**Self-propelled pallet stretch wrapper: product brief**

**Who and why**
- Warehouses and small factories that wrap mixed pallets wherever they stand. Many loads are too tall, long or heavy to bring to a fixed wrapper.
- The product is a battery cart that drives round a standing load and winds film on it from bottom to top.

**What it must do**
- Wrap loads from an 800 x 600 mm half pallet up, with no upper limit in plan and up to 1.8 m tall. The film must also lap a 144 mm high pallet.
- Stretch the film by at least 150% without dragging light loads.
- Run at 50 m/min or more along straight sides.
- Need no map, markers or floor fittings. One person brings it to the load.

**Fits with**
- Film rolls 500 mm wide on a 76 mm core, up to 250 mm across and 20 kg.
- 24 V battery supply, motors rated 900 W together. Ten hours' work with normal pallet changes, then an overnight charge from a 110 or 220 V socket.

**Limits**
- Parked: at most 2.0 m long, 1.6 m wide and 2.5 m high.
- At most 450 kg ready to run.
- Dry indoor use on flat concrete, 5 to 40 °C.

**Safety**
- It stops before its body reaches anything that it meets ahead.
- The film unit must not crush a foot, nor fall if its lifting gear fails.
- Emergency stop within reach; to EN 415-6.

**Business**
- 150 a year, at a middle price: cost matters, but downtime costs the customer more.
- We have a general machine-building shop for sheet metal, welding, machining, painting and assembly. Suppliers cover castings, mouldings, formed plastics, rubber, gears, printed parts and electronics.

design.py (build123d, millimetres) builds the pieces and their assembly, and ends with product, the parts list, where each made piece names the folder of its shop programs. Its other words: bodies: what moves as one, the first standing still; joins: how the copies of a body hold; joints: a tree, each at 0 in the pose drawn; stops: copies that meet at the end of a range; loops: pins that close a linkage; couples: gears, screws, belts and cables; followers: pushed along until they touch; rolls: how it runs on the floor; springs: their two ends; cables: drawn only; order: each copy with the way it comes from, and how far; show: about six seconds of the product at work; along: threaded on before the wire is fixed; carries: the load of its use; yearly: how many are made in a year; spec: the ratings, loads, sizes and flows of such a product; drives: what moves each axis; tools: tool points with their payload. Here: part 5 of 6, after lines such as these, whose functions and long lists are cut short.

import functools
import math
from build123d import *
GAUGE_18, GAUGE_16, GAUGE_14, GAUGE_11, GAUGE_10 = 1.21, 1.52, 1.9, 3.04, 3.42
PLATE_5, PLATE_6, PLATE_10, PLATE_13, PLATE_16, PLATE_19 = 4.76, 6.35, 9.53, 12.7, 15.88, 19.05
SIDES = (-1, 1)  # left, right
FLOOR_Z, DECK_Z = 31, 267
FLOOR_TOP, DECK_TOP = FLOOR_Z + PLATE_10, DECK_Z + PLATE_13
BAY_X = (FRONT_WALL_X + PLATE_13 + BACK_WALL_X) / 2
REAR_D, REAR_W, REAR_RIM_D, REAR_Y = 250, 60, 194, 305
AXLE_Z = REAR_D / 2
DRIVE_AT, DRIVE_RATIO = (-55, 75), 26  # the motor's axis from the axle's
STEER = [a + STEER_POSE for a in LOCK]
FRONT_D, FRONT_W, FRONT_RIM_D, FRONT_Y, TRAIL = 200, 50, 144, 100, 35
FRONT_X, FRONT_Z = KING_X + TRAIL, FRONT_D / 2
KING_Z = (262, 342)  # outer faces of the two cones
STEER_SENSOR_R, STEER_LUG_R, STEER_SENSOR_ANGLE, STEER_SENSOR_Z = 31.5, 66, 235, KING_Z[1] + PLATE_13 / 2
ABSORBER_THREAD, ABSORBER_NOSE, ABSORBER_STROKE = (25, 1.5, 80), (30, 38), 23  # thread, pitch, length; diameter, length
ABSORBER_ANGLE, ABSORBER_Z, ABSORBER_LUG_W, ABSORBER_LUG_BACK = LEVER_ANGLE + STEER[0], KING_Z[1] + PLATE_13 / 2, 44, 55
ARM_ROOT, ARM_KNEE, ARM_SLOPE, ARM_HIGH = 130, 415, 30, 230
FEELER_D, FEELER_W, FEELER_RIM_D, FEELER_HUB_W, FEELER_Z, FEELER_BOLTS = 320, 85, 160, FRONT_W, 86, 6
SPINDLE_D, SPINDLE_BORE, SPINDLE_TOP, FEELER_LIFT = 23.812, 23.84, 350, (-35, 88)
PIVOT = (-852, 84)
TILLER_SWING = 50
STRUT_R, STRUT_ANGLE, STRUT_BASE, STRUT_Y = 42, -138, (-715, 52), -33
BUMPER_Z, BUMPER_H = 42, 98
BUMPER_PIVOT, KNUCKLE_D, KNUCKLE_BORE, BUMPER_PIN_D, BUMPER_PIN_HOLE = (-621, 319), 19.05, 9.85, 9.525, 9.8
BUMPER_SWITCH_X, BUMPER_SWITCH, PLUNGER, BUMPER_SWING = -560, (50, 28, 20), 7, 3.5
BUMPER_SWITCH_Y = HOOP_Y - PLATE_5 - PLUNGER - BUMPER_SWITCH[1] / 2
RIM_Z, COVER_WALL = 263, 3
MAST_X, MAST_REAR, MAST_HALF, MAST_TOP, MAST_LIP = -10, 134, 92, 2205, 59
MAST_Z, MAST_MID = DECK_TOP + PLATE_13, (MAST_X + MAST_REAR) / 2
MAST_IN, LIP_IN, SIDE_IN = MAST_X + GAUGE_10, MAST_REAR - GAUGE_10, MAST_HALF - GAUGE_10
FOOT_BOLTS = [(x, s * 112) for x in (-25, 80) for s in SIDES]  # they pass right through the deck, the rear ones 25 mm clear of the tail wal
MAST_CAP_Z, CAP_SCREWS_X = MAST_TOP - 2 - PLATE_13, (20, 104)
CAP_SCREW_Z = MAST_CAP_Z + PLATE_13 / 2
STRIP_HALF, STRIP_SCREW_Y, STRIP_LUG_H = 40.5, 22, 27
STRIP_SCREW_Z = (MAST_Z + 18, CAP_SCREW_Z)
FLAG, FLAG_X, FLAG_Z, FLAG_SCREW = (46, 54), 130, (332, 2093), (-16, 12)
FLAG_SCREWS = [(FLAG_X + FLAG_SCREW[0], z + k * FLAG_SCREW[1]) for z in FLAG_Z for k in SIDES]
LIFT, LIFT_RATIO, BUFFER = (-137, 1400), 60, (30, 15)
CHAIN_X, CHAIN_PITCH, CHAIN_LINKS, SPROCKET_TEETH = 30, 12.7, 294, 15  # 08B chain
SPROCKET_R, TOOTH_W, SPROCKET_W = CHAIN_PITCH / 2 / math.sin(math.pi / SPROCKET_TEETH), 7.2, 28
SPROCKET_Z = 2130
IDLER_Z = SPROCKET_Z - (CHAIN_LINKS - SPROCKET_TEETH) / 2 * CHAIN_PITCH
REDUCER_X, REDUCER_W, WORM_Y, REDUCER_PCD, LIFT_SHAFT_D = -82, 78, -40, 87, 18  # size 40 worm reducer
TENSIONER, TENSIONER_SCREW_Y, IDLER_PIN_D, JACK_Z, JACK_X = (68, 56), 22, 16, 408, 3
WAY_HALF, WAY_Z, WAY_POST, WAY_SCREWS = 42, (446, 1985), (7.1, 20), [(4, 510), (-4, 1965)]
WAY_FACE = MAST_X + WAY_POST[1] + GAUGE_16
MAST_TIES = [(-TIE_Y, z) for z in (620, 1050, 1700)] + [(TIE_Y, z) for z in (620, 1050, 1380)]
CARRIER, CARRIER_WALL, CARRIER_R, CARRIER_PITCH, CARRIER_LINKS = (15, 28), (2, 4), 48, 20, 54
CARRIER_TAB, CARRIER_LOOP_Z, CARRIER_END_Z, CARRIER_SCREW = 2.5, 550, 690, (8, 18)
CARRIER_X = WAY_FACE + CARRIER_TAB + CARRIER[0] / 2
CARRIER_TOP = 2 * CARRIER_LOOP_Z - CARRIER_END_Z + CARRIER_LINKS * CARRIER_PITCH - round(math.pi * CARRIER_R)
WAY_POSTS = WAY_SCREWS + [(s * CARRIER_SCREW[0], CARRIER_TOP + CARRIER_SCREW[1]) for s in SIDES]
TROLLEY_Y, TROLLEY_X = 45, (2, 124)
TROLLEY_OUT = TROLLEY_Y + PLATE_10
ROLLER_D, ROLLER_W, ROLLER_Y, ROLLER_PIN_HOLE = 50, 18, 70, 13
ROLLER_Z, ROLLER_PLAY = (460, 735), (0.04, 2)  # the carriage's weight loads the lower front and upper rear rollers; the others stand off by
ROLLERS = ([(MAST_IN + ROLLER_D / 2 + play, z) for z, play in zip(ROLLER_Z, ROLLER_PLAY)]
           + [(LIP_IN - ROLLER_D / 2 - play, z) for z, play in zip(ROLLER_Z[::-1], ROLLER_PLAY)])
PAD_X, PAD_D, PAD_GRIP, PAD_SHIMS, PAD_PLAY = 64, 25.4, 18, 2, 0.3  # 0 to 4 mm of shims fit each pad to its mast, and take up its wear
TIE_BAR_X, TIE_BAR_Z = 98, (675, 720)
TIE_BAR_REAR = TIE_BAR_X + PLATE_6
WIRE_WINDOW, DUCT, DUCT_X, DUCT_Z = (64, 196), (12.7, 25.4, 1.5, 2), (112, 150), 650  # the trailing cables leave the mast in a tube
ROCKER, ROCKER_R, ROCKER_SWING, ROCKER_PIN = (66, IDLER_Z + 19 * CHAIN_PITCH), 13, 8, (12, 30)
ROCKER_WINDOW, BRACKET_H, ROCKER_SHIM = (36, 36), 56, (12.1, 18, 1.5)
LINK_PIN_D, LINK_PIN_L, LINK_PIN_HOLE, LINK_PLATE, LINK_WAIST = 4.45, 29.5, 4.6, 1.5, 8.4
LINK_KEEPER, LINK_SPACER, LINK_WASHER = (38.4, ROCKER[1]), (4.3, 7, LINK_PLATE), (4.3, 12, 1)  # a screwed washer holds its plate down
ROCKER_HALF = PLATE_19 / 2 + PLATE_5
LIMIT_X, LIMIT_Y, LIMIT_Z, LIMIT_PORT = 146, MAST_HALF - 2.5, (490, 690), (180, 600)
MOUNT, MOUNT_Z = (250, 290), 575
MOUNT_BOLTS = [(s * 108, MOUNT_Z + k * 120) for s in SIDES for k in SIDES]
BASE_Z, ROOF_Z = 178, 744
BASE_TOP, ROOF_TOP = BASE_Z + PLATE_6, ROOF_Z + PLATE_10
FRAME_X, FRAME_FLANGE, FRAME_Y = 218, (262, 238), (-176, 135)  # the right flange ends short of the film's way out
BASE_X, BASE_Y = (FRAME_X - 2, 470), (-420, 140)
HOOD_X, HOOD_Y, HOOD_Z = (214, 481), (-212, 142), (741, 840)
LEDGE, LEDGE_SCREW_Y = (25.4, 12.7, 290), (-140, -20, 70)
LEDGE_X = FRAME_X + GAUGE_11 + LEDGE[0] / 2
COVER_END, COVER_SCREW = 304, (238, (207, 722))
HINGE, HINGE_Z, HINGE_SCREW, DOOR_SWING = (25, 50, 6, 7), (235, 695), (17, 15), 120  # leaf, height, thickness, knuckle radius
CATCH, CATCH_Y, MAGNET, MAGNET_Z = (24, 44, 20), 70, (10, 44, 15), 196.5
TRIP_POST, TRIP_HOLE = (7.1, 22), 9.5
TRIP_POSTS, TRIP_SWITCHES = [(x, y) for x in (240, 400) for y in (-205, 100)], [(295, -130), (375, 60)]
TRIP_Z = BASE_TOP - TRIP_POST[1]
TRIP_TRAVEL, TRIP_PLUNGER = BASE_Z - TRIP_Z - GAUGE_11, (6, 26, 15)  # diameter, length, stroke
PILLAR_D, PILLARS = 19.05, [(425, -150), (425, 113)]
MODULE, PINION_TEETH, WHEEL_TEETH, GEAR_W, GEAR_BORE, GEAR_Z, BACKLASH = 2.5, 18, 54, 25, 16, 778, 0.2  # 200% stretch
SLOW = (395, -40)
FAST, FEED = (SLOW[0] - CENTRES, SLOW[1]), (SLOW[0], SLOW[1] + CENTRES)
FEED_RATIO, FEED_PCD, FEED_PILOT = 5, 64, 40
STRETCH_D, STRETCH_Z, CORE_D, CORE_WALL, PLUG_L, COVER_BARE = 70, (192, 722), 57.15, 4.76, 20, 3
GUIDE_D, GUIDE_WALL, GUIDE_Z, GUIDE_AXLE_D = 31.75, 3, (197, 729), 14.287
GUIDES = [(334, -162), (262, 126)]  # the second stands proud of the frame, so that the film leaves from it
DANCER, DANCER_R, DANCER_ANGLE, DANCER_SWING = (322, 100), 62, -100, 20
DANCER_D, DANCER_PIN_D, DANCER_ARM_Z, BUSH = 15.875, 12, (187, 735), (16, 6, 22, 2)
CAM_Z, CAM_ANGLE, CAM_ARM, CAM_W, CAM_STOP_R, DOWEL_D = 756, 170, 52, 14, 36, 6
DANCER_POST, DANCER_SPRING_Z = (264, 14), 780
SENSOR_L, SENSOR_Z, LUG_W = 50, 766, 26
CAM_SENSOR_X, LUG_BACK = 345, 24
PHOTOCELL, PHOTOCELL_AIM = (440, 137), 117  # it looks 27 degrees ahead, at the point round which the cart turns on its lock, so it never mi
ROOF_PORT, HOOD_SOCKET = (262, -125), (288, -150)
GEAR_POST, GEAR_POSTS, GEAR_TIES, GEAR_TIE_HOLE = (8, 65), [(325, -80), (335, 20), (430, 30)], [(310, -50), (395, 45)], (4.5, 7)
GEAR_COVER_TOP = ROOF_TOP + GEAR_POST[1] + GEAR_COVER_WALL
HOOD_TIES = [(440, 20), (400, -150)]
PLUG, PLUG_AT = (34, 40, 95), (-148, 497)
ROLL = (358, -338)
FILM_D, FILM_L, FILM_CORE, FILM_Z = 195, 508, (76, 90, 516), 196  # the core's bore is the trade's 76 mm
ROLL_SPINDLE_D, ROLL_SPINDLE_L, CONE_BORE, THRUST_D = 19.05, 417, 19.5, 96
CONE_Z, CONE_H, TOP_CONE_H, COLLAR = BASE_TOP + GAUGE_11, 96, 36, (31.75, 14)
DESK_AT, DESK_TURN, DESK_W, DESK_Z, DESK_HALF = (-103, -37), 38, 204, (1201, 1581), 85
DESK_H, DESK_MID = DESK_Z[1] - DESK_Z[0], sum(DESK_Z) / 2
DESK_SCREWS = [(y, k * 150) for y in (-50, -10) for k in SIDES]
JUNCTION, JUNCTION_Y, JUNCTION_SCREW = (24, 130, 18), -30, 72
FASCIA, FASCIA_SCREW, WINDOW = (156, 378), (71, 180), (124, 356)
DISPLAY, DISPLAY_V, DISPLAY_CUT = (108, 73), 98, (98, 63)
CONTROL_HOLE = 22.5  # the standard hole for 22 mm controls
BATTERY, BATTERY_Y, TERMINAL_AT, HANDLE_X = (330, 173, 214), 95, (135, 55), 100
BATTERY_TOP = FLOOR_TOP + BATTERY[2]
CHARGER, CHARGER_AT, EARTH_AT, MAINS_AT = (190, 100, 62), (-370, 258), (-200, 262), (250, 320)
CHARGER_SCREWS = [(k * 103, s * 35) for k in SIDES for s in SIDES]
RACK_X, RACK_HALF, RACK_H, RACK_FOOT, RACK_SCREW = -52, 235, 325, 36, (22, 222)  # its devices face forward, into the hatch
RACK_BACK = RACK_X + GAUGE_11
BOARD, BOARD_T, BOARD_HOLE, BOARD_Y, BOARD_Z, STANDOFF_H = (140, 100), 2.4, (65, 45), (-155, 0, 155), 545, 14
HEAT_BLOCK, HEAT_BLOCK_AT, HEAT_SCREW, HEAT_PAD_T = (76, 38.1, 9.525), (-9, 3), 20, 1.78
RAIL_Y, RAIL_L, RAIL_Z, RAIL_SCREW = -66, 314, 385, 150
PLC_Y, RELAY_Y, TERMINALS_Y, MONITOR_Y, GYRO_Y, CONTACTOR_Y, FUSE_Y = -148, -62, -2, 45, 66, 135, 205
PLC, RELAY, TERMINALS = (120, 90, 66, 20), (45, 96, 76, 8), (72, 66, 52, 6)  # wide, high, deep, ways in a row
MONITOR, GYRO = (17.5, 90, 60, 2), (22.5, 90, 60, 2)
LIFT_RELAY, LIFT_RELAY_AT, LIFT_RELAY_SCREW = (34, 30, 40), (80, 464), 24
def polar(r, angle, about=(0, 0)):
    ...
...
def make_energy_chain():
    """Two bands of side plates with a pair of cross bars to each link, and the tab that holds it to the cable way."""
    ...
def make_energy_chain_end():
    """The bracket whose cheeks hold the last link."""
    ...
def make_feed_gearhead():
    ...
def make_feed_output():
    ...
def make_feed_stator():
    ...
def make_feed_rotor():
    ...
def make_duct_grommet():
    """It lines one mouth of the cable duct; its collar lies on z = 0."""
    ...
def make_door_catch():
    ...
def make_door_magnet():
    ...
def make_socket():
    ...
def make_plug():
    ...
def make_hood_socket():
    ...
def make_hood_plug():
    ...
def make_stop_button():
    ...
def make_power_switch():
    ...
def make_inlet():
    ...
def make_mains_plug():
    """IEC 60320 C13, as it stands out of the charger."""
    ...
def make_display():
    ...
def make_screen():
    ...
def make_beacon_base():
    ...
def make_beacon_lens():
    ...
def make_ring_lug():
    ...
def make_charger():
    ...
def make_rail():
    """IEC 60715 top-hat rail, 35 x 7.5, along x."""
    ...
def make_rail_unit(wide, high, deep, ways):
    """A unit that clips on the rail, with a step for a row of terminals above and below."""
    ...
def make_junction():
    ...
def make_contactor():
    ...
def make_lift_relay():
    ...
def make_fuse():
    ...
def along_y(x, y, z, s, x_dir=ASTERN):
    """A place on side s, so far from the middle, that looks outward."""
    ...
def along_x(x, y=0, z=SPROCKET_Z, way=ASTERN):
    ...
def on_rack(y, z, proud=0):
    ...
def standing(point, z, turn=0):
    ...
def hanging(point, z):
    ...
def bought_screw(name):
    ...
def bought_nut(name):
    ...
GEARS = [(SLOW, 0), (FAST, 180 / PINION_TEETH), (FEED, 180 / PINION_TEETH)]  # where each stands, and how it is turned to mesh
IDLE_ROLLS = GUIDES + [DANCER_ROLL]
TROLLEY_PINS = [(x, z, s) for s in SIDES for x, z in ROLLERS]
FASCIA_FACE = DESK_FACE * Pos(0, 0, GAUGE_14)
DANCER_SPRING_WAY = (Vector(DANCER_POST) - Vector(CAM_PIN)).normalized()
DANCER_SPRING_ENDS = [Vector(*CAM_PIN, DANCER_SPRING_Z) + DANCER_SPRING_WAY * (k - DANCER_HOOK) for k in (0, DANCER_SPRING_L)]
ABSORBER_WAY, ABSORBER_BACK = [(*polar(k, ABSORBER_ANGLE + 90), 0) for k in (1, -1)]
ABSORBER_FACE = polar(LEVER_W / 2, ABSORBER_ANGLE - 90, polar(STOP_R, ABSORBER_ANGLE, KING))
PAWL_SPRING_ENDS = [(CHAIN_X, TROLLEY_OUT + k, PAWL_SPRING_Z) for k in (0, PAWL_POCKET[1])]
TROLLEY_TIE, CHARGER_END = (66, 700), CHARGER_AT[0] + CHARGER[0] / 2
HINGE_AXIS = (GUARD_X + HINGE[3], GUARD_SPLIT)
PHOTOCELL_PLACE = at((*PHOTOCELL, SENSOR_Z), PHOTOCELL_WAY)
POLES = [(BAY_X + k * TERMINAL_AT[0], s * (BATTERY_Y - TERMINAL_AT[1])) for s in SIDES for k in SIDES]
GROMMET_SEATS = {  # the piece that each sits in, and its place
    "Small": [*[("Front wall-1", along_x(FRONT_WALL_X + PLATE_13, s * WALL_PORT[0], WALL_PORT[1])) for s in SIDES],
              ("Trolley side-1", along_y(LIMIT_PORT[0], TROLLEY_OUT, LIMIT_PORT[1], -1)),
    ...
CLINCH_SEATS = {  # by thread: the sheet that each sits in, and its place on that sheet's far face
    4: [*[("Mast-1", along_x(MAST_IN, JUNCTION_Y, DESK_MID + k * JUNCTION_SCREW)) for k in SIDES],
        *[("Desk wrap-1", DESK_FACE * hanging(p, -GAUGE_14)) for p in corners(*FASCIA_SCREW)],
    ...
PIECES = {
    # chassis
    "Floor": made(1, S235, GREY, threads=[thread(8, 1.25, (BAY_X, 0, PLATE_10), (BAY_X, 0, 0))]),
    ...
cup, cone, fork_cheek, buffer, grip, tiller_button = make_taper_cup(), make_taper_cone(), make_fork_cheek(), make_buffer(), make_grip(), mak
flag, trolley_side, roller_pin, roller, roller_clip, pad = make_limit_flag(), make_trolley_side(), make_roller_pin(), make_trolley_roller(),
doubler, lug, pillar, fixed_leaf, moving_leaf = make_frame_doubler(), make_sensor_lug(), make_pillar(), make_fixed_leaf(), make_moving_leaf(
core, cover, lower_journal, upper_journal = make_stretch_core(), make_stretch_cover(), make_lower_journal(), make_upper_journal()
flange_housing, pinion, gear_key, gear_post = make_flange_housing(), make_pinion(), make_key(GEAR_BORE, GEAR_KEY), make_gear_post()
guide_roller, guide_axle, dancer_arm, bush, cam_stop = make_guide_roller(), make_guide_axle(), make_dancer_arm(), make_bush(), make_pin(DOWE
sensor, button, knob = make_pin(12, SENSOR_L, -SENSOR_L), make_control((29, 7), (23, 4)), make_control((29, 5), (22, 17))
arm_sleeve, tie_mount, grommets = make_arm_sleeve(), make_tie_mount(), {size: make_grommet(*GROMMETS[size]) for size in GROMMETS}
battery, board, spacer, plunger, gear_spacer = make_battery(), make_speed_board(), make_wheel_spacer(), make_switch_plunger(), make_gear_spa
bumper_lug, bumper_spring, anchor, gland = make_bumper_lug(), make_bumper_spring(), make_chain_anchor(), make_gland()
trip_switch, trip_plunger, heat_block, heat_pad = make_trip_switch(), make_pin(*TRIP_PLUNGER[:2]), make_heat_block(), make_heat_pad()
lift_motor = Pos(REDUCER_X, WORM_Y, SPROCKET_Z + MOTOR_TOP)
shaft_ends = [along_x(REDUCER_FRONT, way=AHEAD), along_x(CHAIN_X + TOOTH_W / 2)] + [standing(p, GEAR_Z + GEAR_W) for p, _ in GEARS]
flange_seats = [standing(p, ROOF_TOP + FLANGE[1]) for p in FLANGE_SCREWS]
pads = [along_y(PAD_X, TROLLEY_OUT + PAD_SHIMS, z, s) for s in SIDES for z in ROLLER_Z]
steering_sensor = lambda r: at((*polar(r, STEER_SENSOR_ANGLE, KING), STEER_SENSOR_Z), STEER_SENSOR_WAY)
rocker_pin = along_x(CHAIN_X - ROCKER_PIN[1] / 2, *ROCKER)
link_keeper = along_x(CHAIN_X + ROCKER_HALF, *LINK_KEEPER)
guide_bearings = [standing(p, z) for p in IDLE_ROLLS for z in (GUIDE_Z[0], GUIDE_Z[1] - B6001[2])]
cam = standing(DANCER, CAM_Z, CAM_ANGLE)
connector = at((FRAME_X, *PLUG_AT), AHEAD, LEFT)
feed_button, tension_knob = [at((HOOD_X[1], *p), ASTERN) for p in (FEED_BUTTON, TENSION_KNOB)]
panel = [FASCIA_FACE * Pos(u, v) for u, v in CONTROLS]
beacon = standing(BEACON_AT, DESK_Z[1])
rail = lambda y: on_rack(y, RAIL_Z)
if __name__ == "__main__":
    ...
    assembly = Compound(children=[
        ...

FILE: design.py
        Pos(0, 0, JACK_Z) * make_jack_lug(),  # Jack lug-1
        Pos(CHAIN_X, SIDE_IN, 0) * make_catch_ladder(),  # Catch ladder-1
        *[standing(p, MAST_Z) * make_ring(10.5, 20, 2) for p in FOOT_BOLTS],  # Foot washer
        *[standing(p, MAST_Z + 2) * bought_screw("Foot bolt") for p in FOOT_BOLTS],  # Foot bolt
        *[along_x(MAST_X, *p) * make_ring(4, *WAY_POST) for p in WAY_POSTS],  # Way post
        make_cable_way(),  # Cable way-1
        *[along_x(WAY_FACE, *p) * bought_screw("Way screw") for p in WAY_SCREWS],  # Way screw
        Pos(0, 0, MAST_CAP_Z) * make_mast_cap(),  # Mast cap-1
        *[along_y(x, MAST_HALF, CAP_SCREW_Z, s) * bought_screw("Mast screw") for s in SIDES for x in CAP_SCREWS_X],  # Mast screw
        *[place * buffer for p in LIFT_BUFFERS for place in (standing(p, MAST_Z), hanging(p, MAST_CAP_Z))],  # Buffer
        Pos(MAST_REAR - GAUGE_11, 0, MAST_Z) * make_cover_strip(),  # Cover strip-1
        *[along_x(MAST_REAR, s * STRIP_SCREW_Y, z) * bought_screw("Strip screw") for s in SIDES for z in STRIP_SCREW_Z],  # Strip screw
        *[Pos(FLAG_X, -MAST_HALF, z) * flag for z in FLAG_Z],  # Limit flag
        *[along_y(x, MAST_HALF + GAUGE_14, z, -1) * bought_screw("Flag screw") for x, z in FLAG_SCREWS],  # Flag screw
        Pos(0, 0, SPROCKET_Z) * make_reducer_case(),  # Reducer case-1
        along_x(REDUCER_X - 35.5, way=AHEAD) * make_reducer_cover(),  # Reducer cover-1
        at((REDUCER_X, REDUCER_SIDE, SPROCKET_Z + 30), LEFT, ASTERN) * make_reducer_plate(),  # Reducer plate-1
        at((REDUCER_X, REDUCER_SIDE, SPROCKET_Z - 8), LEFT, ASTERN) * make_reducer_plug(),  # Reducer plug-1
        along_x(REDUCER_X) * make_worm_wheel(),  # Worm wheel-1
        lift_motor * make_lift_stator(),  # Lift stator-1
        lift_motor * make_lift_rotor(),  # Lift rotor-1
        lift_motor * make_lift_brake(),  # Lift brake-1
        *[lift_motor * hanging(p, -8) * bought_screw("Lift motor screw") for p in corners(MOTOR_BOLT, MOTOR_BOLT)],  # Lift motor screw
        *[along_x(MAST_IN, *p) * bought_screw("Reducer bolt") for p in ring_of(REDUCER_PCD, 4, 45, (0, SPROCKET_Z))],  # Reducer bolt
        along_x(LIFT_SHAFT_X) * make_lift_shaft(),  # Lift shaft-1
        along_x(LIFT_SHAFT_X + LIFT_KEYS[0][1]) * make_key(LIFT_SHAFT_D, REDUCER_KEY),  # Reducer key-1
        along_x(LIFT_SHAFT_X + LIFT_KEYS[1][1]) * make_key(LIFT_SHAFT_D, SPROCKET_KEY),  # Sprocket key-1
        along_x(CHAIN_X) * make_sprocket(),  # Sprocket-1
        *[place * make_ring(6.6, 22, 2) for place in shaft_ends],  # End washer
        *[place * Pos(0, 0, 2) * make_ring(6.5, 10.8, 1.8) for place in shaft_ends],  # End lock washer
        *[place * Pos(0, 0, 3.8) * bought_screw("End screw") for place in shaft_ends],  # End screw
        along_x(CHAIN_X) * make_chain(),  # Chain-1
        Pos(MAST_IN, 0, IDLER_Z) * make_tensioner(),  # Tensioner-1
        along_x(MAST_IN + PLATE_13, 0, IDLER_Z) * make_idler_pin(),  # Idler pin-1
        along_x(CHAIN_X + IDLER_W / 2 + 0.12, 0, IDLER_Z) * make_e_clip(12, 23, 1.3),  # Idler clip-1
        at((CHAIN_X, 0, IDLER_Z), ASTERN, LEFT) * make_idler(),  # Idler-1
        along_x(CHAIN_X - IDLER_W / 2, 0, IDLER_Z) * make_ring(IDLER_PIN_D, 26, IDLER_W, 0.3),  # Idler ring-1
        *[along_x(MAST_X, s * TENSIONER_SCREW_Y, IDLER_Z, AHEAD) * make_ring(8.4, 16, 1.6) for s in SIDES],  # Tensioner washer
        *[along_x(MAST_X - 1.6, s * TENSIONER_SCREW_Y, IDLER_Z, AHEAD) * bought_screw("Tensioner bolt") for s in SIDES],  # Tensioner bolt
        Pos(JACK_X, 0, IDLER_Z + TENSIONER[1] / 2 + 45) * bought_screw("Jack screw"),  # Jack screw-1

        *[Pos(0, s * (TROLLEY_Y + PLATE_10 / 2), 0) * trolley_side for s in SIDES],  # Trolley side
        Pos(CHAIN_X, *ROCKER) * make_chain_bracket(),  # Chain bracket-1
        Pos(FRAME_X - PLATE_10, 0, MOUNT_Z) * make_trolley_mount(),  # Trolley mount-1
        Pos(TIE_BAR_X, 0, 0) * make_tie_bar(),  # Tie bar-1
        Pos(DUCT_X[0], -TROLLEY_Y - PLATE_10 / 2, DUCT_Z) * make_cable_duct(),  # Cable duct-1
        *[along_x(x, -TROLLEY_Y - PLATE_10 / 2, DUCT_Z, way) * make_duct_grommet() for x, way in zip(DUCT_X, (AHEAD, ASTERN))],  # Duct grommet
        *[Pos(CHAIN_X + k * (ROCKER_HALF - PLATE_5 / 2), 0, 0) * anchor for k in SIDES],  # Chain anchor
        Pos(CHAIN_X, 0, 0) * make_catch_pawl(),  # Catch pawl-1
        at(PAWL_SPRING_ENDS[0], RIGHT) * make_pawl_spring(),  # Pawl spring-1
        rocker_pin * make_shoulder_screw(*ROCKER_PIN),  # Anchor screw-1
        rocker_pin * hanging((0, 0), 0) * bought_nut("Anchor nut"),  # Anchor nut-1
        *[along_x(CHAIN_X + s * PLATE_16 / 2, *ROCKER, (s, 0, 0)) * make_ring(*ROCKER_SHIM) for s in SIDES],  # Anchor shim
        along_x(CHAIN_X + ROCKER_HALF, SPROCKET_R, ROCKER[1]) * make_chain_link(),  # Chain link-1
        link_keeper * make_ring(*LINK_SPACER),  # Link spacer-1
        link_keeper * Pos(0, 0, LINK_PLATE) * make_ring(*LINK_WASHER),  # Link washer-1

        link_keeper * Pos(0, 0, LINK_PLATE + LINK_WASHER[2]) * bought_screw("Link screw"),  # Link screw-1
        make_energy_chain(),  # Energy chain-1
        *[along_x(CARRIER_X - CARRIER[0] / 2, s * CARRIER_SCREW[0], CARRIER_TOP + CARRIER_SCREW[1]) * bought_screw("Carrier screw") for s in SIDES],  # Carrier screw
        Pos(0, 0, CARRIER_END_Z) * make_energy_chain_end(),  # Energy chain end-1
        *[along_x(TIE_BAR_REAR + 2, s * CARRIER_SCREW[0], CARRIER_END_Z + CARRIER_SCREW[1]) * bought_screw("Carrier end screw") for s in SIDES],  # Carrier end screw
        *[along_y(x, TROLLEY_OUT, z, s) * roller_pin for x, z, s in TROLLEY_PINS],  # Roller pin
        *[along_y(x, ROLLER_Y, z, s) * roller for x, z, s in TROLLEY_PINS],  # Trolley roller
        *[along_y(x, ROLLER_Y - B6001[2] / 2, z, s) * make_inner_ring(B6001) for x, z, s in TROLLEY_PINS],  # Roller bearing inner
        *[along_y(x, ROLLER_Y - B6001[2] / 2, z, s) * make_outer_ring(B6001) for x, z, s in TROLLEY_PINS],  # Roller bearing outer
        *[along_y(x, ROLLER_Y + B6001[2] / 2 + 0.12, z, s) * roller_clip for x, z, s in TROLLEY_PINS],  # Roller clip
        *[place * hanging((0, 0), 0) * make_ring(6.4, 24, PAD_SHIMS) for place in pads],  # Pad shim
        *[place * pad for place in pads],  # Side pad
        *[place * Pos(0, 0, PAD_GRIP) * make_ring(6.4, 12, 1.6) for place in pads],  # Pad washer
        *[place * Pos(0, 0, PAD_GRIP + 1.6) * bought_screw("Pad screw") for place in pads],  # Pad screw
        *[along_y(LIMIT_X, LIMIT_Y, z, -1) * sensor for z in LIMIT_Z],  # Limit sensor
        *[along_y(LIMIT_X, TROLLEY_OUT, z, -1, UP) * bought_nut("Sensor nut") for z in LIMIT_Z],  # Sensor nut
        *[along_x(FRAME_X - PLATE_10, y, z, AHEAD) * bought_screw("Mount bolt") for y, z in MOUNT_BOLTS],  # Mount bolt

        Pos(0, 0, BASE_Z) * make_carriage_base(),  # Carriage base-1
        Pos(0, 0, BASE_TOP) * make_carriage_frame(),  # Carriage frame-1
        *[Pos(FRAME_X + GAUGE_11, y, MOUNT_Z) * doubler for y, _ in MOUNT_BOLTS[::2]],  # Frame doubler
        Pos(LEDGE_X, 0, ROOF_Z) * make_frame_ledge(),  # Frame ledge-1
        make_guard_post(),  # Guard post-1
        Pos(0, 0, ROOF_Z) * make_carriage_roof(),  # Carriage roof-1
        standing((CAM_SENSOR_X + LUG_BACK, DANCER[1]), ROOF_TOP) * lug,  # Sensor lug-1
        standing(polar(-LUG_BACK, PHOTOCELL_AIM, PHOTOCELL), ROOF_TOP, PHOTOCELL_AIM) * lug,  # Sensor lug-2
        *[standing(p, BASE_TOP) * pillar for p in PILLARS],  # Pillar
        *[standing(p, ROOF_TOP) * bought_screw("Pillar screw") for p in PILLARS],  # Pillar screw
        *[hanging(p, BASE_Z) * bought_screw("Pillar foot screw") for p in PILLARS],  # Pillar foot screw
        *[Pos(LEDGE_X, y, ROOF_TOP) * bought_screw("Ledge screw") for y in LEDGE_SCREW_Y],  # Ledge screw
        Pos(0, FRAME_Y[0], 0) * make_side_cover(),  # Side cover-1
        *[at((COVER_SCREW[0], FRAME_Y[0] - GAUGE_14, z), LEFT) * bought_screw("Cover screw") for z in COVER_SCREW[1]],  # Cover screw
        make_guard_door(),  # Guard door-1
        *[standing(HINGE_AXIS, z) * fixed_leaf for z in HINGE_Z],  # Fixed leaf
        *[standing(HINGE_AXIS, z) * moving_leaf for z in HINGE_Z],  # Moving leaf
        *[place * Pos(0, 0, HINGE[2]) * bought_screw("Post screw") for place in hinge_screws(-1)],  # Post screw
        *[place * Pos(0, 0, HINGE[2]) * bought_screw("Door screw") for place in hinge_screws(1)],  # Door screw
        Pos(CATCH_SCREWS[0][0], CATCH_Y, BASE_TOP) * make_door_catch(),  # Door catch-1
        *[standing(p, BASE_TOP + CATCH[2]) * bought_screw("Catch screw") for p in CATCH_SCREWS],  # Catch screw
        Pos(MAGNET_X, CATCH_Y, MAGNET_Z) * make_door_magnet(),  # Door magnet-1
        *[place * bought_screw("Magnet screw") for place in MAGNET_SCREWS],  # Magnet screw
        Pos(0, 0, TRIP_Z) * make_trip_plate(),  # Trip plate-1
        *[standing(p, TRIP_Z) * make_ring(5, *TRIP_POST) for p in TRIP_POSTS],  # Trip post
        *[standing(p, BASE_TOP) * make_ring(5.3, 15, 1.2) for p in TRIP_POSTS],  # Trip washer
        *[standing(p, BASE_TOP + 1.2) * bought_screw("Trip screw") for p in TRIP_POSTS],  # Trip screw
        *[standing(p, BASE_Z) * trip_switch for p in TRIP_SWITCHES],  # Trip switch
        *[standing(p, TRIP_Z + GAUGE_11) * trip_plunger for p in TRIP_SWITCHES],  # Trip plunger
        make_hood(),  # Hood-1
        *[place * bought_screw("Hood screw") for place in hood_screws(0)],  # Hood screw
        standing(HOOD_SOCKET, ROOF_TOP) * make_hood_socket(),  # Hood socket-1
        standing(HOOD_SOCKET, ROOF_TOP) * make_hood_plug(),  # Hood plug-1
        make_gear_cover(),  # Gear cover-1
        *[standing(p, ROOF_TOP) * gear_post for p in GEAR_POSTS],  # Gear post
        *[standing(p, GEAR_COVER_TOP) * bought_screw("Gear cover screw") for p in GEAR_POSTS],  # Gear cover screw
        *[standing(p, STRETCH_Z[0]) * core for p in (SLOW, FAST)],  # Stretch core
        *[standing(p, STRETCH_Z[0]) * cover for p in (SLOW, FAST)],  # Stretch cover
        *[standing(p, BASE_TOP) * lower_journal for p in (SLOW, FAST)],  # Lower journal
        *[standing(p, STRETCH_Z[1], turn) * upper_journal for p, turn in GEARS[:2]],  # Upper journal
        *[standing(p, LOWER_BEARING_Z) * make_inner_ring(B6205) for p in (SLOW, FAST)],  # Lower bearing inner
        *[standing(p, LOWER_BEARING_Z) * make_outer_ring(B6205) for p in (SLOW, FAST)],  # Lower bearing outer
        *[standing(p, ROOF_TOP) * flange_housing for p in (SLOW, FAST)],  # Flange housing
        *[standing(p, ROOF_TOP) * make_inner_ring(B6004) for p in (SLOW, FAST)],  # Upper bearing inner
        *[standing(p, ROOF_TOP) * make_outer_ring(B6004) for p in (SLOW, FAST)],  # Upper bearing outer
        *[place * make_ring(6.6, 22, 2) for place in flange_seats],  # Flange washer
        *[place * Pos(0, 0, 2) * bought_screw("Flange screw") for place in flange_seats],  # Flange screw
        *[standing(p, ROOF_TOP + B6004[2]) * gear_spacer for p in (SLOW, FAST)],  # Gear spacer
        standing(SLOW, GEAR_Z) * make_gear_wheel(),  # Gear wheel-1
        *[standing(p, GEAR_Z, turn) * pinion for p, turn in GEARS[1:]],  # Pinion
        *[standing(p, GEAR_Z + GEAR_W / 2, turn) * gear_key for p, turn in GEARS],  # Gear key
        standing(FEED, ROOF_Z) * make_feed_gearhead(),  # Feed gearhead-1
        standing(FEED, ROOF_Z, GEARS[2][1]) * make_feed_output(),  # Feed output-1
        standing(FEED, ROOF_Z) * make_feed_stator(),  # Feed stator-1
        standing(FEED, ROOF_Z) * make_feed_rotor(),  # Feed rotor-1
        *[standing(p, ROOF_TOP) * bought_screw("Motor screw") for p in ring_of(FEED_PCD, 4, 45, FEED)],  # Motor screw
        *[standing(p, GUIDE_Z[0]) * guide_roller for p in IDLE_ROLLS],  # Guide roller
        *[standing(p, BASE_TOP) * guide_axle for p in GUIDES],  # Guide axle
        standing(DANCER_ROLL, DANCER_ARM_Z[0] + PLATE_6) * make_dancer_axle(),  # Dancer axle-1
        *[place * make_inner_ring(B6001) for place in guide_bearings],  # Guide bearing inner
        *[place * make_outer_ring(B6001) for place in guide_bearings],  # Guide bearing outer
        *[place * bought_screw("Guide screw") for p in GUIDES for place in (hanging(p, BASE_Z), standing(p, ROOF_TOP))],  # Guide screw
        hanging(DANCER_ROLL, DANCER_ARM_Z[0]) * bought_screw("Guide screw"),  # Guide screw-5
        standing(DANCER_ROLL, DANCER_ARM_Z[1] + PLATE_6) * bought_screw("Guide screw"),  # Guide screw-6
        standing(DANCER, BASE_Z, CAM_ANGLE) * make_dancer_shaft(),  # Dancer shaft-1
        standing(DANCER, DANCER_ARM_Z[0], DANCER_ANGLE) * dancer_arm,  # Dancer arm-1
        standing(DANCER, DANCER_ARM_Z[1] + PLATE_6, DANCER_ANGLE) * Rot(180, 0, 0) * dancer_arm,  # Dancer arm-2
        cam * make_dancer_cam(),  # Dancer cam-1
        cam * at((0, 20, PLATE_13 / 2), LEFT) * make_ring(2.4, 4.04, 32),  # Cross pin-1
        *[place * bush for place in (standing(DANCER, BASE_TOP), hanging(DANCER, ROOF_Z))],  # Dancer bush
        *[standing(p, ROOF_Z) * cam_stop for p in CAM_STOPS],  # Cam stop
        standing(CAM_PIN, DANCER_SPRING_Z + 6.5) * bought_screw("Cam pin"),  # Cam pin-1
        standing(DANCER_POST, DANCER_SPRING_Z + 6.5) * bought_screw("Spring post"),  # Spring post-1
        *[place * bought_nut("Post nut") for place in (standing(CAM_PIN, CAM_Z + PLATE_13), standing(DANCER_POST, ROOF_TOP))],  # Post nut
        at(DANCER_SPRING_ENDS[0], DANCER_SPRING_WAY, DANCER_SPRING_WAY.cross(Vector(UP))) * make_dancer_spring(),  # Dancer spring-1
        at((CAM_SENSOR_X, DANCER[1], SENSOR_Z), AHEAD) * sensor,  # Cam sensor-1
        PHOTOCELL_PLACE * sensor,  # Photocell-1
        along_x(CAM_SENSOR_X + LUG_BACK + PLATE_6 / 2, DANCER[1], SENSOR_Z) * bought_nut("Sensor nut"),  # Sensor nut-3
        PHOTOCELL_PLACE * Pos(0, 0, PLATE_6 / 2 - LUG_BACK) * bought_nut("Sensor nut"),  # Sensor nut-4
        standing(TRIP_SWITCHES[0], BASE_TOP) * bought_nut("Sensor nut"),  # Sensor nut-5
        standing(TRIP_SWITCHES[1], BASE_TOP) * bought_nut("Sensor nut"),  # Sensor nut-6
        steering_sensor(STEER_LUG_R + PLATE_6 / 2) * bought_nut("Sensor nut"),  # Sensor nut-7
        feed_button * button,  # Feed button-1
        tension_knob * knob,  # Tension knob-1
        connector * make_socket(),  # Socket-1
        connector * make_plug(),  # Plug-1
        *[along_x(FRAME_X + GAUGE_11, PLUG_AT[0], PLUG_AT[1] + k * PLUG_SCREW) * bought_screw("Socket screw") for k in SIDES],  # Socket screw
        standing(ROLL, CONE_Z) * make_roll_spindle(),  # Roll spindle-1
        hanging(ROLL, BASE_Z) * bought_screw("Spindle screw"),  # Spindle screw-1
        standing(ROLL, BASE_TOP) * make_thrust_disc(),  # Thrust disc-1
        standing(ROLL, CONE_Z) * make_lower_cone(),  # Lower cone-1
        standing(ROLL, CONE_Z + ROLL_SPINDLE_L) * make_upper_cone(),  # Upper cone-1
        standing(ROLL, CONE_Z + ROLL_SPINDLE_L + TOP_CONE_H - 18) * make_ring(8.4, 24, 2),  # Axle washer-4
        standing(ROLL, CONE_Z + ROLL_SPINDLE_L + TOP_CONE_H - 16) * bought_screw("Cone screw"),  # Cone screw-1
        standing(ROLL, CONE_Z + CONE_H + 0.2) * make_spindle_collar(),  # Spindle collar-1
        at((ROLL[0] + ROLL_SPINDLE_D / 2 + 6, ROLL[1], CONE_Z + CONE_H + 0.2 + COLLAR[1] / 2), ASTERN) * bought_screw("Collar screw"),  # Collar screw-1
        standing(ROLL, FILM_Z) * make_ring(*FILM_CORE),  # Film core-1
        standing(ROLL, FILM_Z + (FILM_CORE[2] - FILM_L) / 2) * make_ring(FILM_CORE[1], FILM_D, FILM_L, 2),  # Film-1

        Pos(0, 0, DESK_MID) * make_desk_wrap(),  # Desk wrap-1
        Pos(MAST_X - GAUGE_14, 0, DESK_MID) * make_desk_back(),  # Desk back-1
        Pos(0, 0, DESK_Z[1] - GAUGE_14) * make_desk_top(),  # Desk top-1
        Pos(0, 0, DESK_Z[0]) * make_desk_bottom(),  # Desk bottom-1
        *[along_x(MAST_X - GAUGE_14, y, DESK_MID + z, AHEAD) * bought_screw("Desk screw") for y, z in DESK_SCREWS],  # Desk screw
        along_x(MAST_X - GAUGE_14, JUNCTION_Y, DESK_MID, AHEAD) * make_junction(),  # Junction strip-1
        *[along_x(MAST_X - GAUGE_14 - 4.2, JUNCTION_Y, DESK_MID + k * JUNCTION_SCREW, AHEAD) * bought_screw("Junction screw") for k in SIDES],  # Junction screw
        DESK_FACE * make_fascia(),  # Fascia-1
        *[FASCIA_FACE * Pos(u, v) * bought_screw("Fascia screw") for u, v in corners(*FASCIA_SCREW)],  # Fascia screw
        panel[0] * button,  # Charge lamp-1
        panel[1] * make_power_switch(),  # Power switch-1
        *[place * knob for place in panel[2:4]],  # Speed knob
        *[panel[k] * button for k in (4, 6)],  # Push button
        panel[7] * button,  # Reset button-1
        panel[5] * Pos(0, 0, 1) * make_stop_button(),  # Stop button-1
        panel[5] * make_ring(CONTROL_HOLE, 46, 1),  # Stop collar-1
        *[place * Pos(0, 0, -GAUGE_14 - 6) * make_ring(22, 29, 6) for place in panel + [beacon]],  # Control nut
        feed_button * Pos(0, 0, -GAUGE_16 - 6) * make_ring(22, 29, 6),  # Control nut-10
        INLET_PLACE * Pos(0, 0, -COVER_WALL - 6) * make_ring(22, 29, 6),  # Control nut-11
        tension_knob * Pos(0, 0, -GAUGE_16 - 6) * make_ring(22, 29, 6),  # Control nut-12
        FASCIA_FACE * Pos(0, DISPLAY_V) * make_display(),  # Display-1
        FASCIA_FACE * Pos(0, DISPLAY_V) * make_screen(),  # Screen-1
        beacon * make_beacon_base(),  # Beacon base-1
        beacon * make_beacon_lens(),  # Beacon lens-1

        *[standing((BAY_X, s * BATTERY_Y), FLOOR_TOP, 90 + 90 * s) * battery for s in SIDES],  # Battery
        *[standing(p, BATTERY_TOP + 6) * bought_screw("Pole bolt") for p in POLES],  # Pole bolt
        Pos(BAY_X, 0, BATTERY_TOP) * make_battery_strap(),  # Battery strap-1
        Pos(BAY_X, 0, FLOOR_Z + 240) * make_pin(8, 240, -240),  # Strap rod-1
        Pos(BAY_X, 0, BATTERY_TOP + GAUGE_11) * bought_nut("Strap nut"),  # Strap nut-1
        standing(CHARGER_AT, DECK_TOP) * make_charger(),  # Charger-1
        *[Pos(CHARGER_AT[0] + x, CHARGER_AT[1] + y, DECK_TOP + 3) * bought_screw("Charger screw") for x, y in CHARGER_SCREWS],  # Charger screw
        along_x(CHARGER_END, *MAINS_AT) * make_mains_plug(),  # Mains plug-1
        INLET_PLACE * make_inlet(),  # Inlet-1
        Pos(RACK_X, 0, DECK_TOP) * make_rack(),  # Rack-1
        *[Pos(RACK_X + RACK_SCREW[0], s * RACK_SCREW[1], DECK_TOP + GAUGE_11) * bought_screw("Rack screw") for s in SIDES],  # Rack screw
        *[on_rack(*p, -GAUGE_11) * make_ring(3, 4.2, STANDOFF_H) for p in BOARD_POSTS],  # Standoff
        *[on_rack(*p) * heat_block for p in HEAT_BLOCKS],  # Heat block
        *[along_x(RACK_BACK, *p) * bought_screw("Heat screw") for p in HEAT_SCREWS],  # Heat screw
        *[on_rack(*p, HEAT_BLOCK[2]) * heat_pad for p in HEAT_BLOCKS],  # Heat pad
        *[on_rack(y, BOARD_Z, STANDOFF_H - GAUGE_11) * board for y in BOARD_Y],  # Speed board
        *[on_rack(*p, STANDOFF_H - GAUGE_11 + BOARD_T) * bought_screw("Board screw") for p in BOARD_POSTS],  # Board screw
        rail(RAIL_Y) * make_rail(),  # Rail-1
        *[on_rack(*p, 1 if k < 2 else 3) * bought_screw("Device screw") for k, p in enumerate(RACK_SCREWS)],  # Device screw
        rail(PLC_Y) * make_rail_unit(*PLC),  # PLC-1
        rail(RELAY_Y) * make_rail_unit(*RELAY),  # Safety relay-1
        rail(TERMINALS_Y) * make_rail_unit(*TERMINALS),  # Terminals-1
        rail(MONITOR_Y) * make_rail_unit(*MONITOR),  # Battery monitor-1
        rail(GYRO_Y) * make_rail_unit(*GYRO),  # Yaw sensor-1
        on_rack(*LIFT_RELAY_AT) * make_lift_relay(),  # Lift relay-1
        rail(CONTACTOR_Y) * make_contactor(),  # Contactor-1
        rail(FUSE_Y) * make_fuse(),  # Fuse-1
        standing(EARTH_AT, DECK_TOP) * make_ring(6.4, 11, 0.7),  # Earth lock washer-1
        standing(EARTH_AT, DECK_TOP + 0.7, 180) * make_ring_lug(),  # Earth lug-1
        standing(EARTH_AT, DECK_TOP + 1.5) * bought_screw("Earth screw"),  # Earth screw-1
        *[along_x(MAST_IN, *p) * tie_mount for p in MAST_TIES],  # Tie mount
        at((TROLLEY_TIE[0], -TROLLEY_Y, TROLLEY_TIE[1]), RIGHT, ASTERN) * tie_mount,  # Tie mount-7
        *[hanging(p, HOOD_Z[1] - GAUGE_16) * tie_mount for p in HOOD_TIES],  # Tie mount
        *[place * make_clinch_nut(4) for _, place in CLINCH_SEATS[4]],  # M4 clinch nut
        *[place * make_clinch_nut(5) for _, place in CLINCH_SEATS[5]],  # M5 clinch nut
        *[place * make_clinch_nut(6) for _, place in CLINCH_SEATS[6]],  # M6 clinch nut
        *[place * grommets["Small"] for _, place in GROMMET_SEATS["Small"]],  # Small grommet
        *[place * grommets["Large"] for _, place in GROMMET_SEATS["Large"]],  # Large grommet
        *[place * grommets["Desk"] for _, place in GROMMET_SEATS["Desk"]],  # Desk grommet
        *[place * grommets["Mast"] for _, place in GROMMET_SEATS["Mast"]],  # Mast grommet
    ])


# ================================================================ product
def every(*names):
    return [f"{name}-{k + 1}" for name in names for k in range(PIECES[name][0])]


def some(names, *numbers):
    return [f"{name}-{k}" for name in names.split(", ") for k in numbers]


def joined(how, one, *others):
    return [[one, other, how] for other in others]


def paired(how, a, b):
    return [[p, q, how] for p, q in zip(a, b)]


def hinge(name, on, point, axis, **more):
    return dict(name=name, type="hinge", on=on, moves=name, at=list(point), axis=list(axis), **more)


def slide(name, on, moves, point, axis, travel, **more):
    return dict(name=name, type="slide", on=on, moves=moves, at=list(point), axis=list(axis), range=list(travel), **more)


def put(copies, way=UP, travel=80):
    return {"put": copies.split(", ") if isinstance(copies, str) else copies, "from": list(way), "travel": travel}


def put_by(copies, *moves):
    """The moves, each a way and a length, lead from the copies' place outward."""
    return {"put": [copies] if isinstance(copies, str) else copies, "path": [[length * v for v in way] for way, length in moves]}


def group(name, first, *steps):
    return {"group": name, "steps": [{"put": first.split(", ")}, *steps]}


def both_sides(name, travel=80):
    """The first half of the copies comes from the left, the second from the right."""
    copies = every(name)
    return put(copies[:len(copies) // 2], LEFT, travel), put(copies[len(copies) // 2:], RIGHT, travel)


def outward(place):
    return tuple(Plane(place).z_dir)


def spot(place, x=0, y=0, z=0):
    return tuple((place * Pos(x, y, z)).position)


def clinched(sheet):
    return {f"M{m} clinch nut-{k + 1}": place for m, seats in CLINCH_SEATS.items() for k, (seat, place) in enumerate(seats) if seat == sheet}


def clinching(sheet, *way_out):
    return [put_by(copy, (outward(place), 10), *way_out) for copy, place in clinched(sheet).items()]


def steered(x, y, z):
    return spot(STEERED, x, y, z)


def cable(d, *runs, finish="black rubber"):
    """Each run is a body and the points that it carries; a point of six numbers also has the cable's heading."""
    return {"d": d, "finish": finish, "through": [[body, list(p[:3])] + ([list(p[3:])] if p[3:] else []) for body, *points in runs for p in points]}


SIDE_NAMES = {1: "left", 2: "right"}
ROLLER_NUMBERS = range(1, len(TROLLEY_PINS) + 1)
NECK_PLACE = TILLER_PLACE * NECK
ARM_WAY = (*polar(1, ARM_HEADING), 0)
STRUT_ENDS = [steered(x, STRUT_Y, z) for x, z in (STRUT_BASE, STRUT_TIP)]
REAR_PIECES = "Half shaft, Hub key, Rear rim, Rear tyre, Hub washer, Hub lock washer, Hub bolt"
MAST_MOUNTS, RAIL_UNITS = every("Tie mount")[:len(MAST_TIES)], every("PLC", "Safety relay", "Terminals", "Battery monitor", "Yaw sensor")
END_PIECES = "End washer, End lock washer, End screw"
STRETCH_PIECES = "Stretch core, Stretch cover, Upper journal, Lower bearing outer, Upper bearing inner, Gear spacer, Gear key"

BODIES = {
    "frame": ["Floor-1"],
    **{f"{side} wheel": some(REAR_PIECES, k) for k, side in SIDE_NAMES.items()},
    "drive rotor": ["Drive rotor-1"],
    "steering": every("Kingpin", "Fork cheek", "Fork nose", "Fork plate", "Stop bar", "Front axle", "Steering lever", "Kingpin washer", "Kingpin nut", "Kingpin cone",
                      "Spring bolt", "Spring washer", "Spring sleeve", "Arm sleeve", "Arm root", "Arm crank", "Arm tip", "Arm clamp", "Arm bolt", "Arm nut", "Pivot bolt", "Pivot nut", "Tiller rest",
                      "Rest nut", "Strut screw") + some("Wheel bearing inner", 1, 2, 3, 4) + some("Wheel spacer, Axle washer, Axle bolt", 1, 2) + ["Cable gland-2"],
    **{f"{side} front wheel": some("Front rim, Front tyre", k) + some("Wheel bearing outer", 2 * k - 1, 2 * k) for k, side in SIDE_NAMES.items()},
    "absorber rod": ["Absorber rod-1"],
    "clamp screw": every("Clamp screw", "Clamp nut"),
    "feeler spindle": ["Feeler spindle-1"] + some("Wheel bearing inner", 5, 6) + some("Wheel spacer, Axle washer, Axle bolt", 3),
    "feeler wheel": every("Feeler rim", "Feeler tyre") + some("Wheel bearing outer", 5, 6),
    "tiller": every("Tiller", "Tiller sleeve", "Tiller lug", "Grip", "Switch head", "Head screw", "Tiller button", "Tail screw") + ["Cable gland-1"],
    "strut tube": ["Strut tube-1"],
    "strut rod": ["Strut rod-1"],
    **{f"{side} bumper hinge": some("Bumper knuckle, Bumper leaf", k) + some("Bumper screw, Bumper sleeve, Bumper nut", 2 * k - 1, 2 * k) for k, side in SIDE_NAMES.items()},
    **{f"{side} plunger": some("Switch plunger", k) for k, side in SIDE_NAMES.items()},
    "lift shaft": every("Worm wheel", "Lift shaft", "Reducer key", "Sprocket key", "Sprocket") + some(END_PIECES, 1, 2),
    "lift rotor": ["Lift rotor-1"],
    "idler": ["Idler-1"],
    "carriage": every("Trolley side", "Chain bracket", "Trolley mount", "Tie bar", "Cable duct", "Duct grommet", "Anchor screw", "Anchor nut", "Anchor shim", "Pawl spring", "Energy chain end", "Carrier end screw",
                      "Roller pin", "Roller bearing inner", "Roller clip", "Side pad", "Pad shim", "Pad washer", "Pad screw", "Limit sensor", "Mount bolt",
                      "Carriage base", "Carriage frame", "Frame doubler", "Frame ledge", "Guard post", "Carriage roof", "Sensor lug", "Pillar", "Pillar screw", "Pillar foot screw",
                      "Ledge screw", "Side cover", "Cover screw", "Fixed leaf", "Post screw", "Door catch", "Catch screw", "Hood", "Hood screw", "Trip switch",
                      "Hood socket", "Hood plug", "Gear post", "Gear cover", "Gear cover screw",
                      "Lower journal", "Lower bearing inner", "Upper bearing outer", "Flange housing", "Flange screw", "Flange washer", "Feed gearhead", "Feed stator", "Motor screw",
                      "Guide axle", "Dancer bush", "Cam stop", "Spring post", "Dancer spring", "Cam sensor", "Photocell", "Feed button", "Tension knob", "Socket", "Plug", "Socket screw",
                      "Roll spindle", "Spindle screw", "Thrust disc", "Upper cone", "Cone screw", "Spindle collar", "Collar screw")
                + some("Guide bearing inner, Guide screw", 1, 2, 3, 4) + some("Sensor nut", 1, 2, 3, 4, 5, 6) + some("Control nut", 10, 12) + some("Tie mount", 7, 8, 9)
                + ["Axle washer-4", "Post nut-2", "Small grommet-3", "Large grommet-4"] + list(clinched("Carriage frame-1")) + list(clinched("Guard post-1")),
    "fall catch": every("Chain anchor", "Catch pawl", "Chain link", "Link spacer", "Link washer", "Link screw"),
    "trip plate": every("Trip plate", "Trip post", "Trip washer", "Trip screw"),
    **{f"trip plunger {k}": some("Trip plunger", k) for k in (1, 2)},
    **{f"trolley roller {k}": some("Trolley roller, Roller bearing outer", k) for k in ROLLER_NUMBERS},
    "slow roller": some(STRETCH_PIECES, 1) + ["Gear wheel-1"] + some(END_PIECES, 3),
    "fast roller": some(STRETCH_PIECES, 2) + ["Pinion-1"] + some(END_PIECES, 4),
    "film feed": ["Feed output-1", "Pinion-2", "Gear key-3"] + some(END_PIECES, 5),
    "feed rotor": ["Feed rotor-1"],
    **{f"guide roller {k}": some("Guide roller", k) + some("Guide bearing outer", 2 * k - 1, 2 * k) for k in (1, 2, 3)},
    "dancer": every("Dancer shaft", "Dancer arm", "Dancer axle", "Dancer cam", "Cross pin", "Cam pin") + some("Guide bearing inner, Guide screw", 5, 6) + ["Post nut-1"],
    "door": every("Guard door", "Moving leaf", "Door screw", "Door magnet", "Magnet screw") + list(clinched("Guard door-1")),
    "film roll": every("Lower cone", "Film core", "Film"),
}

# The screws in the ends of the fixed axles, the set screw, the shell's screws, the link screw and the jack screw go in with medium threadlocker
JOINS = [
    *joined("weld", "Floor-1", *every("Front wall", "Back wall", "Corner post", "Left bumper box", "Right bumper box")),
    *joined("weld", "Deck-1", *every("Front wall", "Back wall", "Corner post", "Axle cheek", "Tail wall", "Beam", "Stop post", "Absorber lug", "Spring lug", "Steering lug")),
    *joined("weld", "Back wall-1", *every("Axle cheek")), *joined("weld", "Tail wall-1", *every("Axle cheek", "Tail foot")),
    *joined("weld", "Beam-1", *every("Front wall", "Beam cap")), *joined("weld", "Front wall-1", *every("Box top", "Bumper lug")),

    *paired("weld", every("Box top"), every("Left bumper box", "Right bumper box")),
    *joined("press", "Kingpin housing-1", *every("Kingpin cup")), *paired("press", every("Stop sleeve"), every("Stop post")),
    *joined("weld", "Fork plate-1", *every("Kingpin", "Fork cheek", "Fork nose")),
    *[join for cheek in every("Fork cheek") for join in joined("weld", cheek, *every("Fork nose", "Stop bar", "Front axle"))],
    *paired("weld", every("Arm root", "Arm crank", "Arm tip"), every("Arm crank", "Arm tip", "Arm clamp")),
    *joined("weld", "Arm root-1", *every("Arm sleeve")),
    *paired("press", every("Wheel bearing outer"), [rim for rim in every("Front rim", "Feeler rim") for _ in SIDES]),
    *joined("weld", "Tiller-1", *every("Tiller sleeve", "Tiller lug", "Grip")), *joined("snap", "Switch head-1", *every("Tiller button")),
    *paired("weld", every("Bumper knuckle"), every("Bumper leaf")), *joined("press", "Floor-1", *every("Leaf stop")),
    *joined("glue", "Deck-1", *every("Shell pad")),  # self-adhesive
    ["Lid-1", "Shell-1", "rests"],  # under its keeper; the hatch gives the rack, the batteries and the charger's plug
    *joined("weld", "Mast foot-1", "Mast-1", "Strip lug-1"), *joined("weld", "Mast-1", "Jack lug-1", "Catch ladder-1"), ["Idler pin-1", "Tensioner-1", "weld"],
    *joined("weld", "Trolley mount-1", *every("Trolley side")), *joined("weld", "Tie bar-1", *every("Trolley side")),
    ["Cable duct-1", "Trolley side-1", "weld"], ["Chain bracket-1", "Trolley side-2", "weld"], *joined("weld", "Catch pawl-1", *every("Chain anchor")),
    *joined("glue", "Mast-1", *MAST_MOUNTS), ["Tie mount-7", "Trolley side-1", "glue"], *joined("glue", "Hood-1", *some("Tie mount", 8, 9)),  # self-adhesive
    *joined("press", "Mast-1", *every("Way post")),
    *paired("weld", every("Roller pin"), [side for side in every("Trolley side") for _ in ROLLERS]),
    *paired("press", every("Roller bearing outer"), every("Trolley roller")),
    *joined("weld", "Carriage frame-1", *every("Carriage base", "Frame doubler", "Frame ledge")), *joined("weld", "Carriage base-1", *every("Guard post", "Lower journal")),
    *joined("weld", "Carriage roof-1", *every("Sensor lug")), *joined("press", "Carriage roof-1", "Dancer bush-2", *every("Cam stop")),
    ["Dancer bush-1", "Carriage base-1", "press"], *joined("weld", "Dancer shaft-1", *every("Dancer arm")), *joined("press", "Cross pin-1", "Dancer shaft-1", "Dancer cam-1"),
    *joined("press", "Trip plate-1", *every("Trip post")),
    *paired("press", 2 * every("Stretch core"), every("Lower bearing outer", "Upper journal")), *paired("overmould", every("Stretch cover"), every("Stretch core")),
    *paired("press", every("Upper bearing outer"), every("Flange housing")),
    *paired("press", every("Guide bearing inner"), [axle for axle in every("Guide axle", "Dancer axle") for _ in SIDES]),
    *paired("press", every("Guide bearing outer"), [roller for roller in every("Guide roller") for _ in SIDES]),
    ["Film core-1", "Lower cone-1", "rests"],  # the cone turns with it, and drags on the thrust disc so that the roll doesn't overrun
    *joined("weld", "Desk wrap-1", "Desk back-1", "Desk top-1", "Desk bottom-1"), ["Display-1", "Fascia-1", "snap"],
    *joined("press", "Rack-1", *every("Standoff")), *joined("snap", "Rail-1", *RAIL_UNITS),
    *paired("glue", every("Heat pad"), every("Heat block")),  # self-adhesive
    *[[f"M{m} clinch nut-{k + 1}", seat, "press"] for m, seats in CLINCH_SEATS.items() for k, (seat, _) in enumerate(seats)],
    *joined("press", "Cable duct-1", *every("Duct grommet")),
    *[[f"{size} grommet-{k + 1}", seat, "press"] for size, seats in GROMMET_SEATS.items() for k, (seat, _) in enumerate(seats)],
]

JOINTS = [
    *[hinge(f"{SIDE_NAMES[k]} wheel", "frame", (0, s * REAR_Y, AXLE_Z), LEFT) for k, s in zip(SIDE_NAMES, SIDES)],
    hinge("drive rotor", "frame", (DRIVE_AT[0], 120, AXLE_Z + DRIVE_AT[1]), LEFT),
    hinge("steering", "frame", (*KING, sum(KING_Z) / 2), UP, range=list(STEER)),
    slide("absorber", "frame", "absorber rod", (*ABSORBER_FACE, ABSORBER_Z), ABSORBER_BACK, (0, ABSORBER_STROKE)),
    *[hinge(f"{SIDE_NAMES[k]} front wheel", "steering", steered(FRONT_X, s * FRONT_Y, FRONT_Z), FORK_LEFT) for k, s in zip(SIDE_NAMES, SIDES)],
    dict(name="clamp screw", type="screw", on="steering", moves="clamp screw", at=[*FEELER, ARM_HIGH], axis=list(ARM_WAY), pitch=1.5, range=[0, 13 * 360], comes_out=True),
    # The spindle has no lower stop: let go, the wheel sinks to the floor, and with the cart lifted it comes out.
    slide("feeler height", "steering", "feeler spindle", (*FEELER, ARM_HIGH), UP, FEELER_LIFT, after={"clamp screw": 360},
          holds_by=["Clamp screw-1", "Feeler spindle-1"], comes_out=True),
    hinge("feeler wheel", "feeler spindle", (*FEELER, FEELER_Z), UP),
    hinge("tiller", "steering", steered(PIVOT[0], 0, PIVOT[1]), FORK_LEFT, range=[0, TILLER_SWING], holds_by="hand"),
    hinge("strut tube", "steering", STRUT_ENDS[0], FORK_LEFT),
    slide("strut", "strut tube", "strut rod", STRUT_ENDS[0], outward(STEERED * at((0, 0, 0), STRUT_WAY)), (-38, 0)),
    # The strip is screwed to both leaves and bends as they swing: a push on the hoop turns at least one tail against its spring, on to its switch.
    *[hinge(f"{SIDE_NAMES[k]} bumper hinge", "frame", (BUMPER_PIVOT[0], s * BUMPER_PIVOT[1], BUMPER_Z + BUMPER_H / 2), (0, 0, -s), range=[0, BUMPER_SWING], flexes="Bumper strip-1")
      for k, s in zip(SIDE_NAMES, SIDES)],
    *[slide(f"{SIDE_NAMES[k]} plunger", "frame", f"{SIDE_NAMES[k]} plunger", (BUMPER_SWITCH_X, s * BUMPER_SWITCH_Y, FLOOR_TOP + BUMPER_SWITCH[2] / 2), (0, -s, 0), (0, PLUNGER - 1))
      for k, s in zip(SIDE_NAMES, SIDES)],
    slide("lift", "frame", "carriage", (MAST_MID, 0, sum(ROLLER_Z) / 2), UP, LIFT),
    hinge("fall catch", "carriage", (CHAIN_X, *ROCKER), ASTERN, range=[0, ROCKER_SWING], holds_by="load"),
    # The trip plate hangs on its posts' washers, and tilts as it rises: wherever a foot meets it, one switch opens.
    slide("trip plate", "carriage", "trip plate", (sum(BASE_X) / 2, sum(BASE_Y) / 2, BASE_Z), UP, (0, TRIP_TRAVEL), holds_by="load"),
    *[slide(f"trip plunger {k + 1}", "carriage", f"trip plunger {k + 1}", (*p, BASE_Z), UP, (0, TRIP_PLUNGER[2])) for k, p in enumerate(TRIP_SWITCHES)],
    hinge("lift shaft", "frame", (REDUCER_X, 0, SPROCKET_Z), ASTERN),
    hinge("lift rotor", "frame", (REDUCER_X, WORM_Y, SPROCKET_Z + MOTOR_TOP - 80), UP),
    hinge("idler", "frame", (CHAIN_X, 0, IDLER_Z), ASTERN),
    *[hinge(f"trolley roller {k}", "carriage", (x, s * ROLLER_Y, z), RIGHT) for k, (x, z, s) in zip(ROLLER_NUMBERS, TROLLEY_PINS)],
    hinge("film feed", "carriage", (*FEED, ROOF_Z), UP),
    hinge("feed rotor", "carriage", (*FEED, ROOF_Z - 140), UP),
    hinge("slow roller", "carriage", (*SLOW, sum(STRETCH_Z) / 2), UP),
    hinge("fast roller", "carriage", (*FAST, sum(STRETCH_Z) / 2), UP),
    hinge("dancer", "carriage", (*DANCER, sum(GUIDE_Z) / 2), DOWN, range=[0, DANCER_SWING], holds_by="load"),
    *[hinge(f"guide roller {k + 1}", "dancer" if p is DANCER_ROLL else "carriage", (*p, sum(GUIDE_Z) / 2), UP) for k, p in enumerate(IDLE_ROLLS)],
    hinge("door", "carriage", (*HINGE_AXIS, sum(HINGE_Z) / 2), DOWN, range=[0, DOOR_SWING], holds_by="hand"),
    hinge("film roll", "carriage", (*ROLL, CONE_Z + CONE_H / 2), UP),
]

COUPLES = [
    {"follows": "drive rotor", "drive": "left wheel", "ratio": -DRIVE_RATIO, "between": ["Drive rotor-1", "Half shaft-1"], "unit": True},
    {"follows": "right wheel", "drive": "drive rotor", "ratio": -1 / DRIVE_RATIO, "between": ["Half shaft-2", "Drive rotor-1"], "unit": True},
    {"follows": "lift shaft", "drive": "lift", "ratio": 360 / (SPROCKET_TEETH * CHAIN_PITCH), "between": ["Sprocket-1", "Chain link-1"], "belt": "Chain-1"},
    {"follows": "idler", "drive": "lift shaft", "between": ["Idler-1", "Sprocket-1"], "belt": "Chain-1"},
    {"follows": "lift rotor", "drive": "lift shaft", "ratio": LIFT_RATIO, "between": ["Lift rotor-1", "Worm wheel-1"], "unit": True},
    {"follows": "feed rotor", "drive": "film feed", "ratio": FEED_RATIO, "between": ["Feed rotor-1", "Feed output-1"], "unit": True},
    {"follows": "slow roller", "drive": "film feed", "ratio": -PINION_TEETH / WHEEL_TEETH, "between": ["Gear wheel-1", "Pinion-2"]},
    {"follows": "fast roller", "drive": "slow roller", "ratio": -WHEEL_TEETH / PINION_TEETH, "between": ["Pinion-1", "Gear wheel-1"]},
]


def wheel_group(name, wheel, k, way):
    """A free wheel with a bearing pressed into each side."""
    back = tuple(-v for v in way)
    return group(name, wheel, put(some("Wheel bearing inner, Wheel bearing outer", 2 * k - 1), back), put(f"Wheel spacer-{k}", way),
                 put(some("Wheel bearing inner, Wheel bearing outer", 2 * k), way))


def roller_group(k, axle):
    bearing = lambda n: some("Guide bearing inner, Guide bearing outer", n)
    return group(f"guide roller {k}", f"Guide roller-{k}", put(bearing(2 * k - 1), DOWN), put(axle, UP, 600), put(bearing(2 * k)))


def hoop_screw_steps(k, way):
    """The four screws at the brows have a washer under the nut."""
    inside = ([f"Bumper washer-{k - 4}"] if k > 4 else []) + [f"Bumper nut-{k}"]
    return [put(copy, way) for copy in some("Bumper sleeve, Bumper screw", k)] + [put(copy, tuple(-v for v in way)) for copy in inside]


CHASSIS_STEPS = [
    {"put": ["Floor-1"]}, put("Front wall-1, Back wall-1"), put(every("Corner post"), UP, 260), put(every("Axle cheek"), ASTERN), put("Tail wall-1", ASTERN), put(every("Tail foot"), ASTERN),
    put(every("Bumper lug"), AHEAD), put(every("Left bumper box", "Right bumper box"), UP, 260), put(every("Box top"), AHEAD, 160),
    group("beam", "Beam-1", *both_sides("Beam cap")), put("@beam"), put("Deck-1"), put(every("Stop post", "Absorber lug", "Spring lug", "Steering lug")),
    put(some("Small grommet", 1, 2), ASTERN, 20), put(some("Large grommet", 1, 2) + some("Small grommet", 4, 5)), put(every("Leaf stop"), DOWN),
    *[put_by(some("Bumper switch, Switch plunger", k), (UP, 30), (way, 120), (AHEAD, 140)) for k, way in ((1, RIGHT), (2, LEFT))], put(every("Switch screw"), DOWN),
    put(every("Transaxle case", "Drive stator", "Drive rotor", "Drive brake", "Half shaft"), DOWN, 300), put(every("Axle cap"), DOWN, 120),
    put(every("Cap screw"), DOWN, 120), put("Torque screw-1", AHEAD), put(every("Hub key"), ASTERN, 140),
    put(some("Rear rim, Rear tyre", 1), LEFT), put(some("Rear rim, Rear tyre", 2), RIGHT), *both_sides("Hub washer"), *both_sides("Hub lock washer"), *both_sides("Hub bolt"),
]
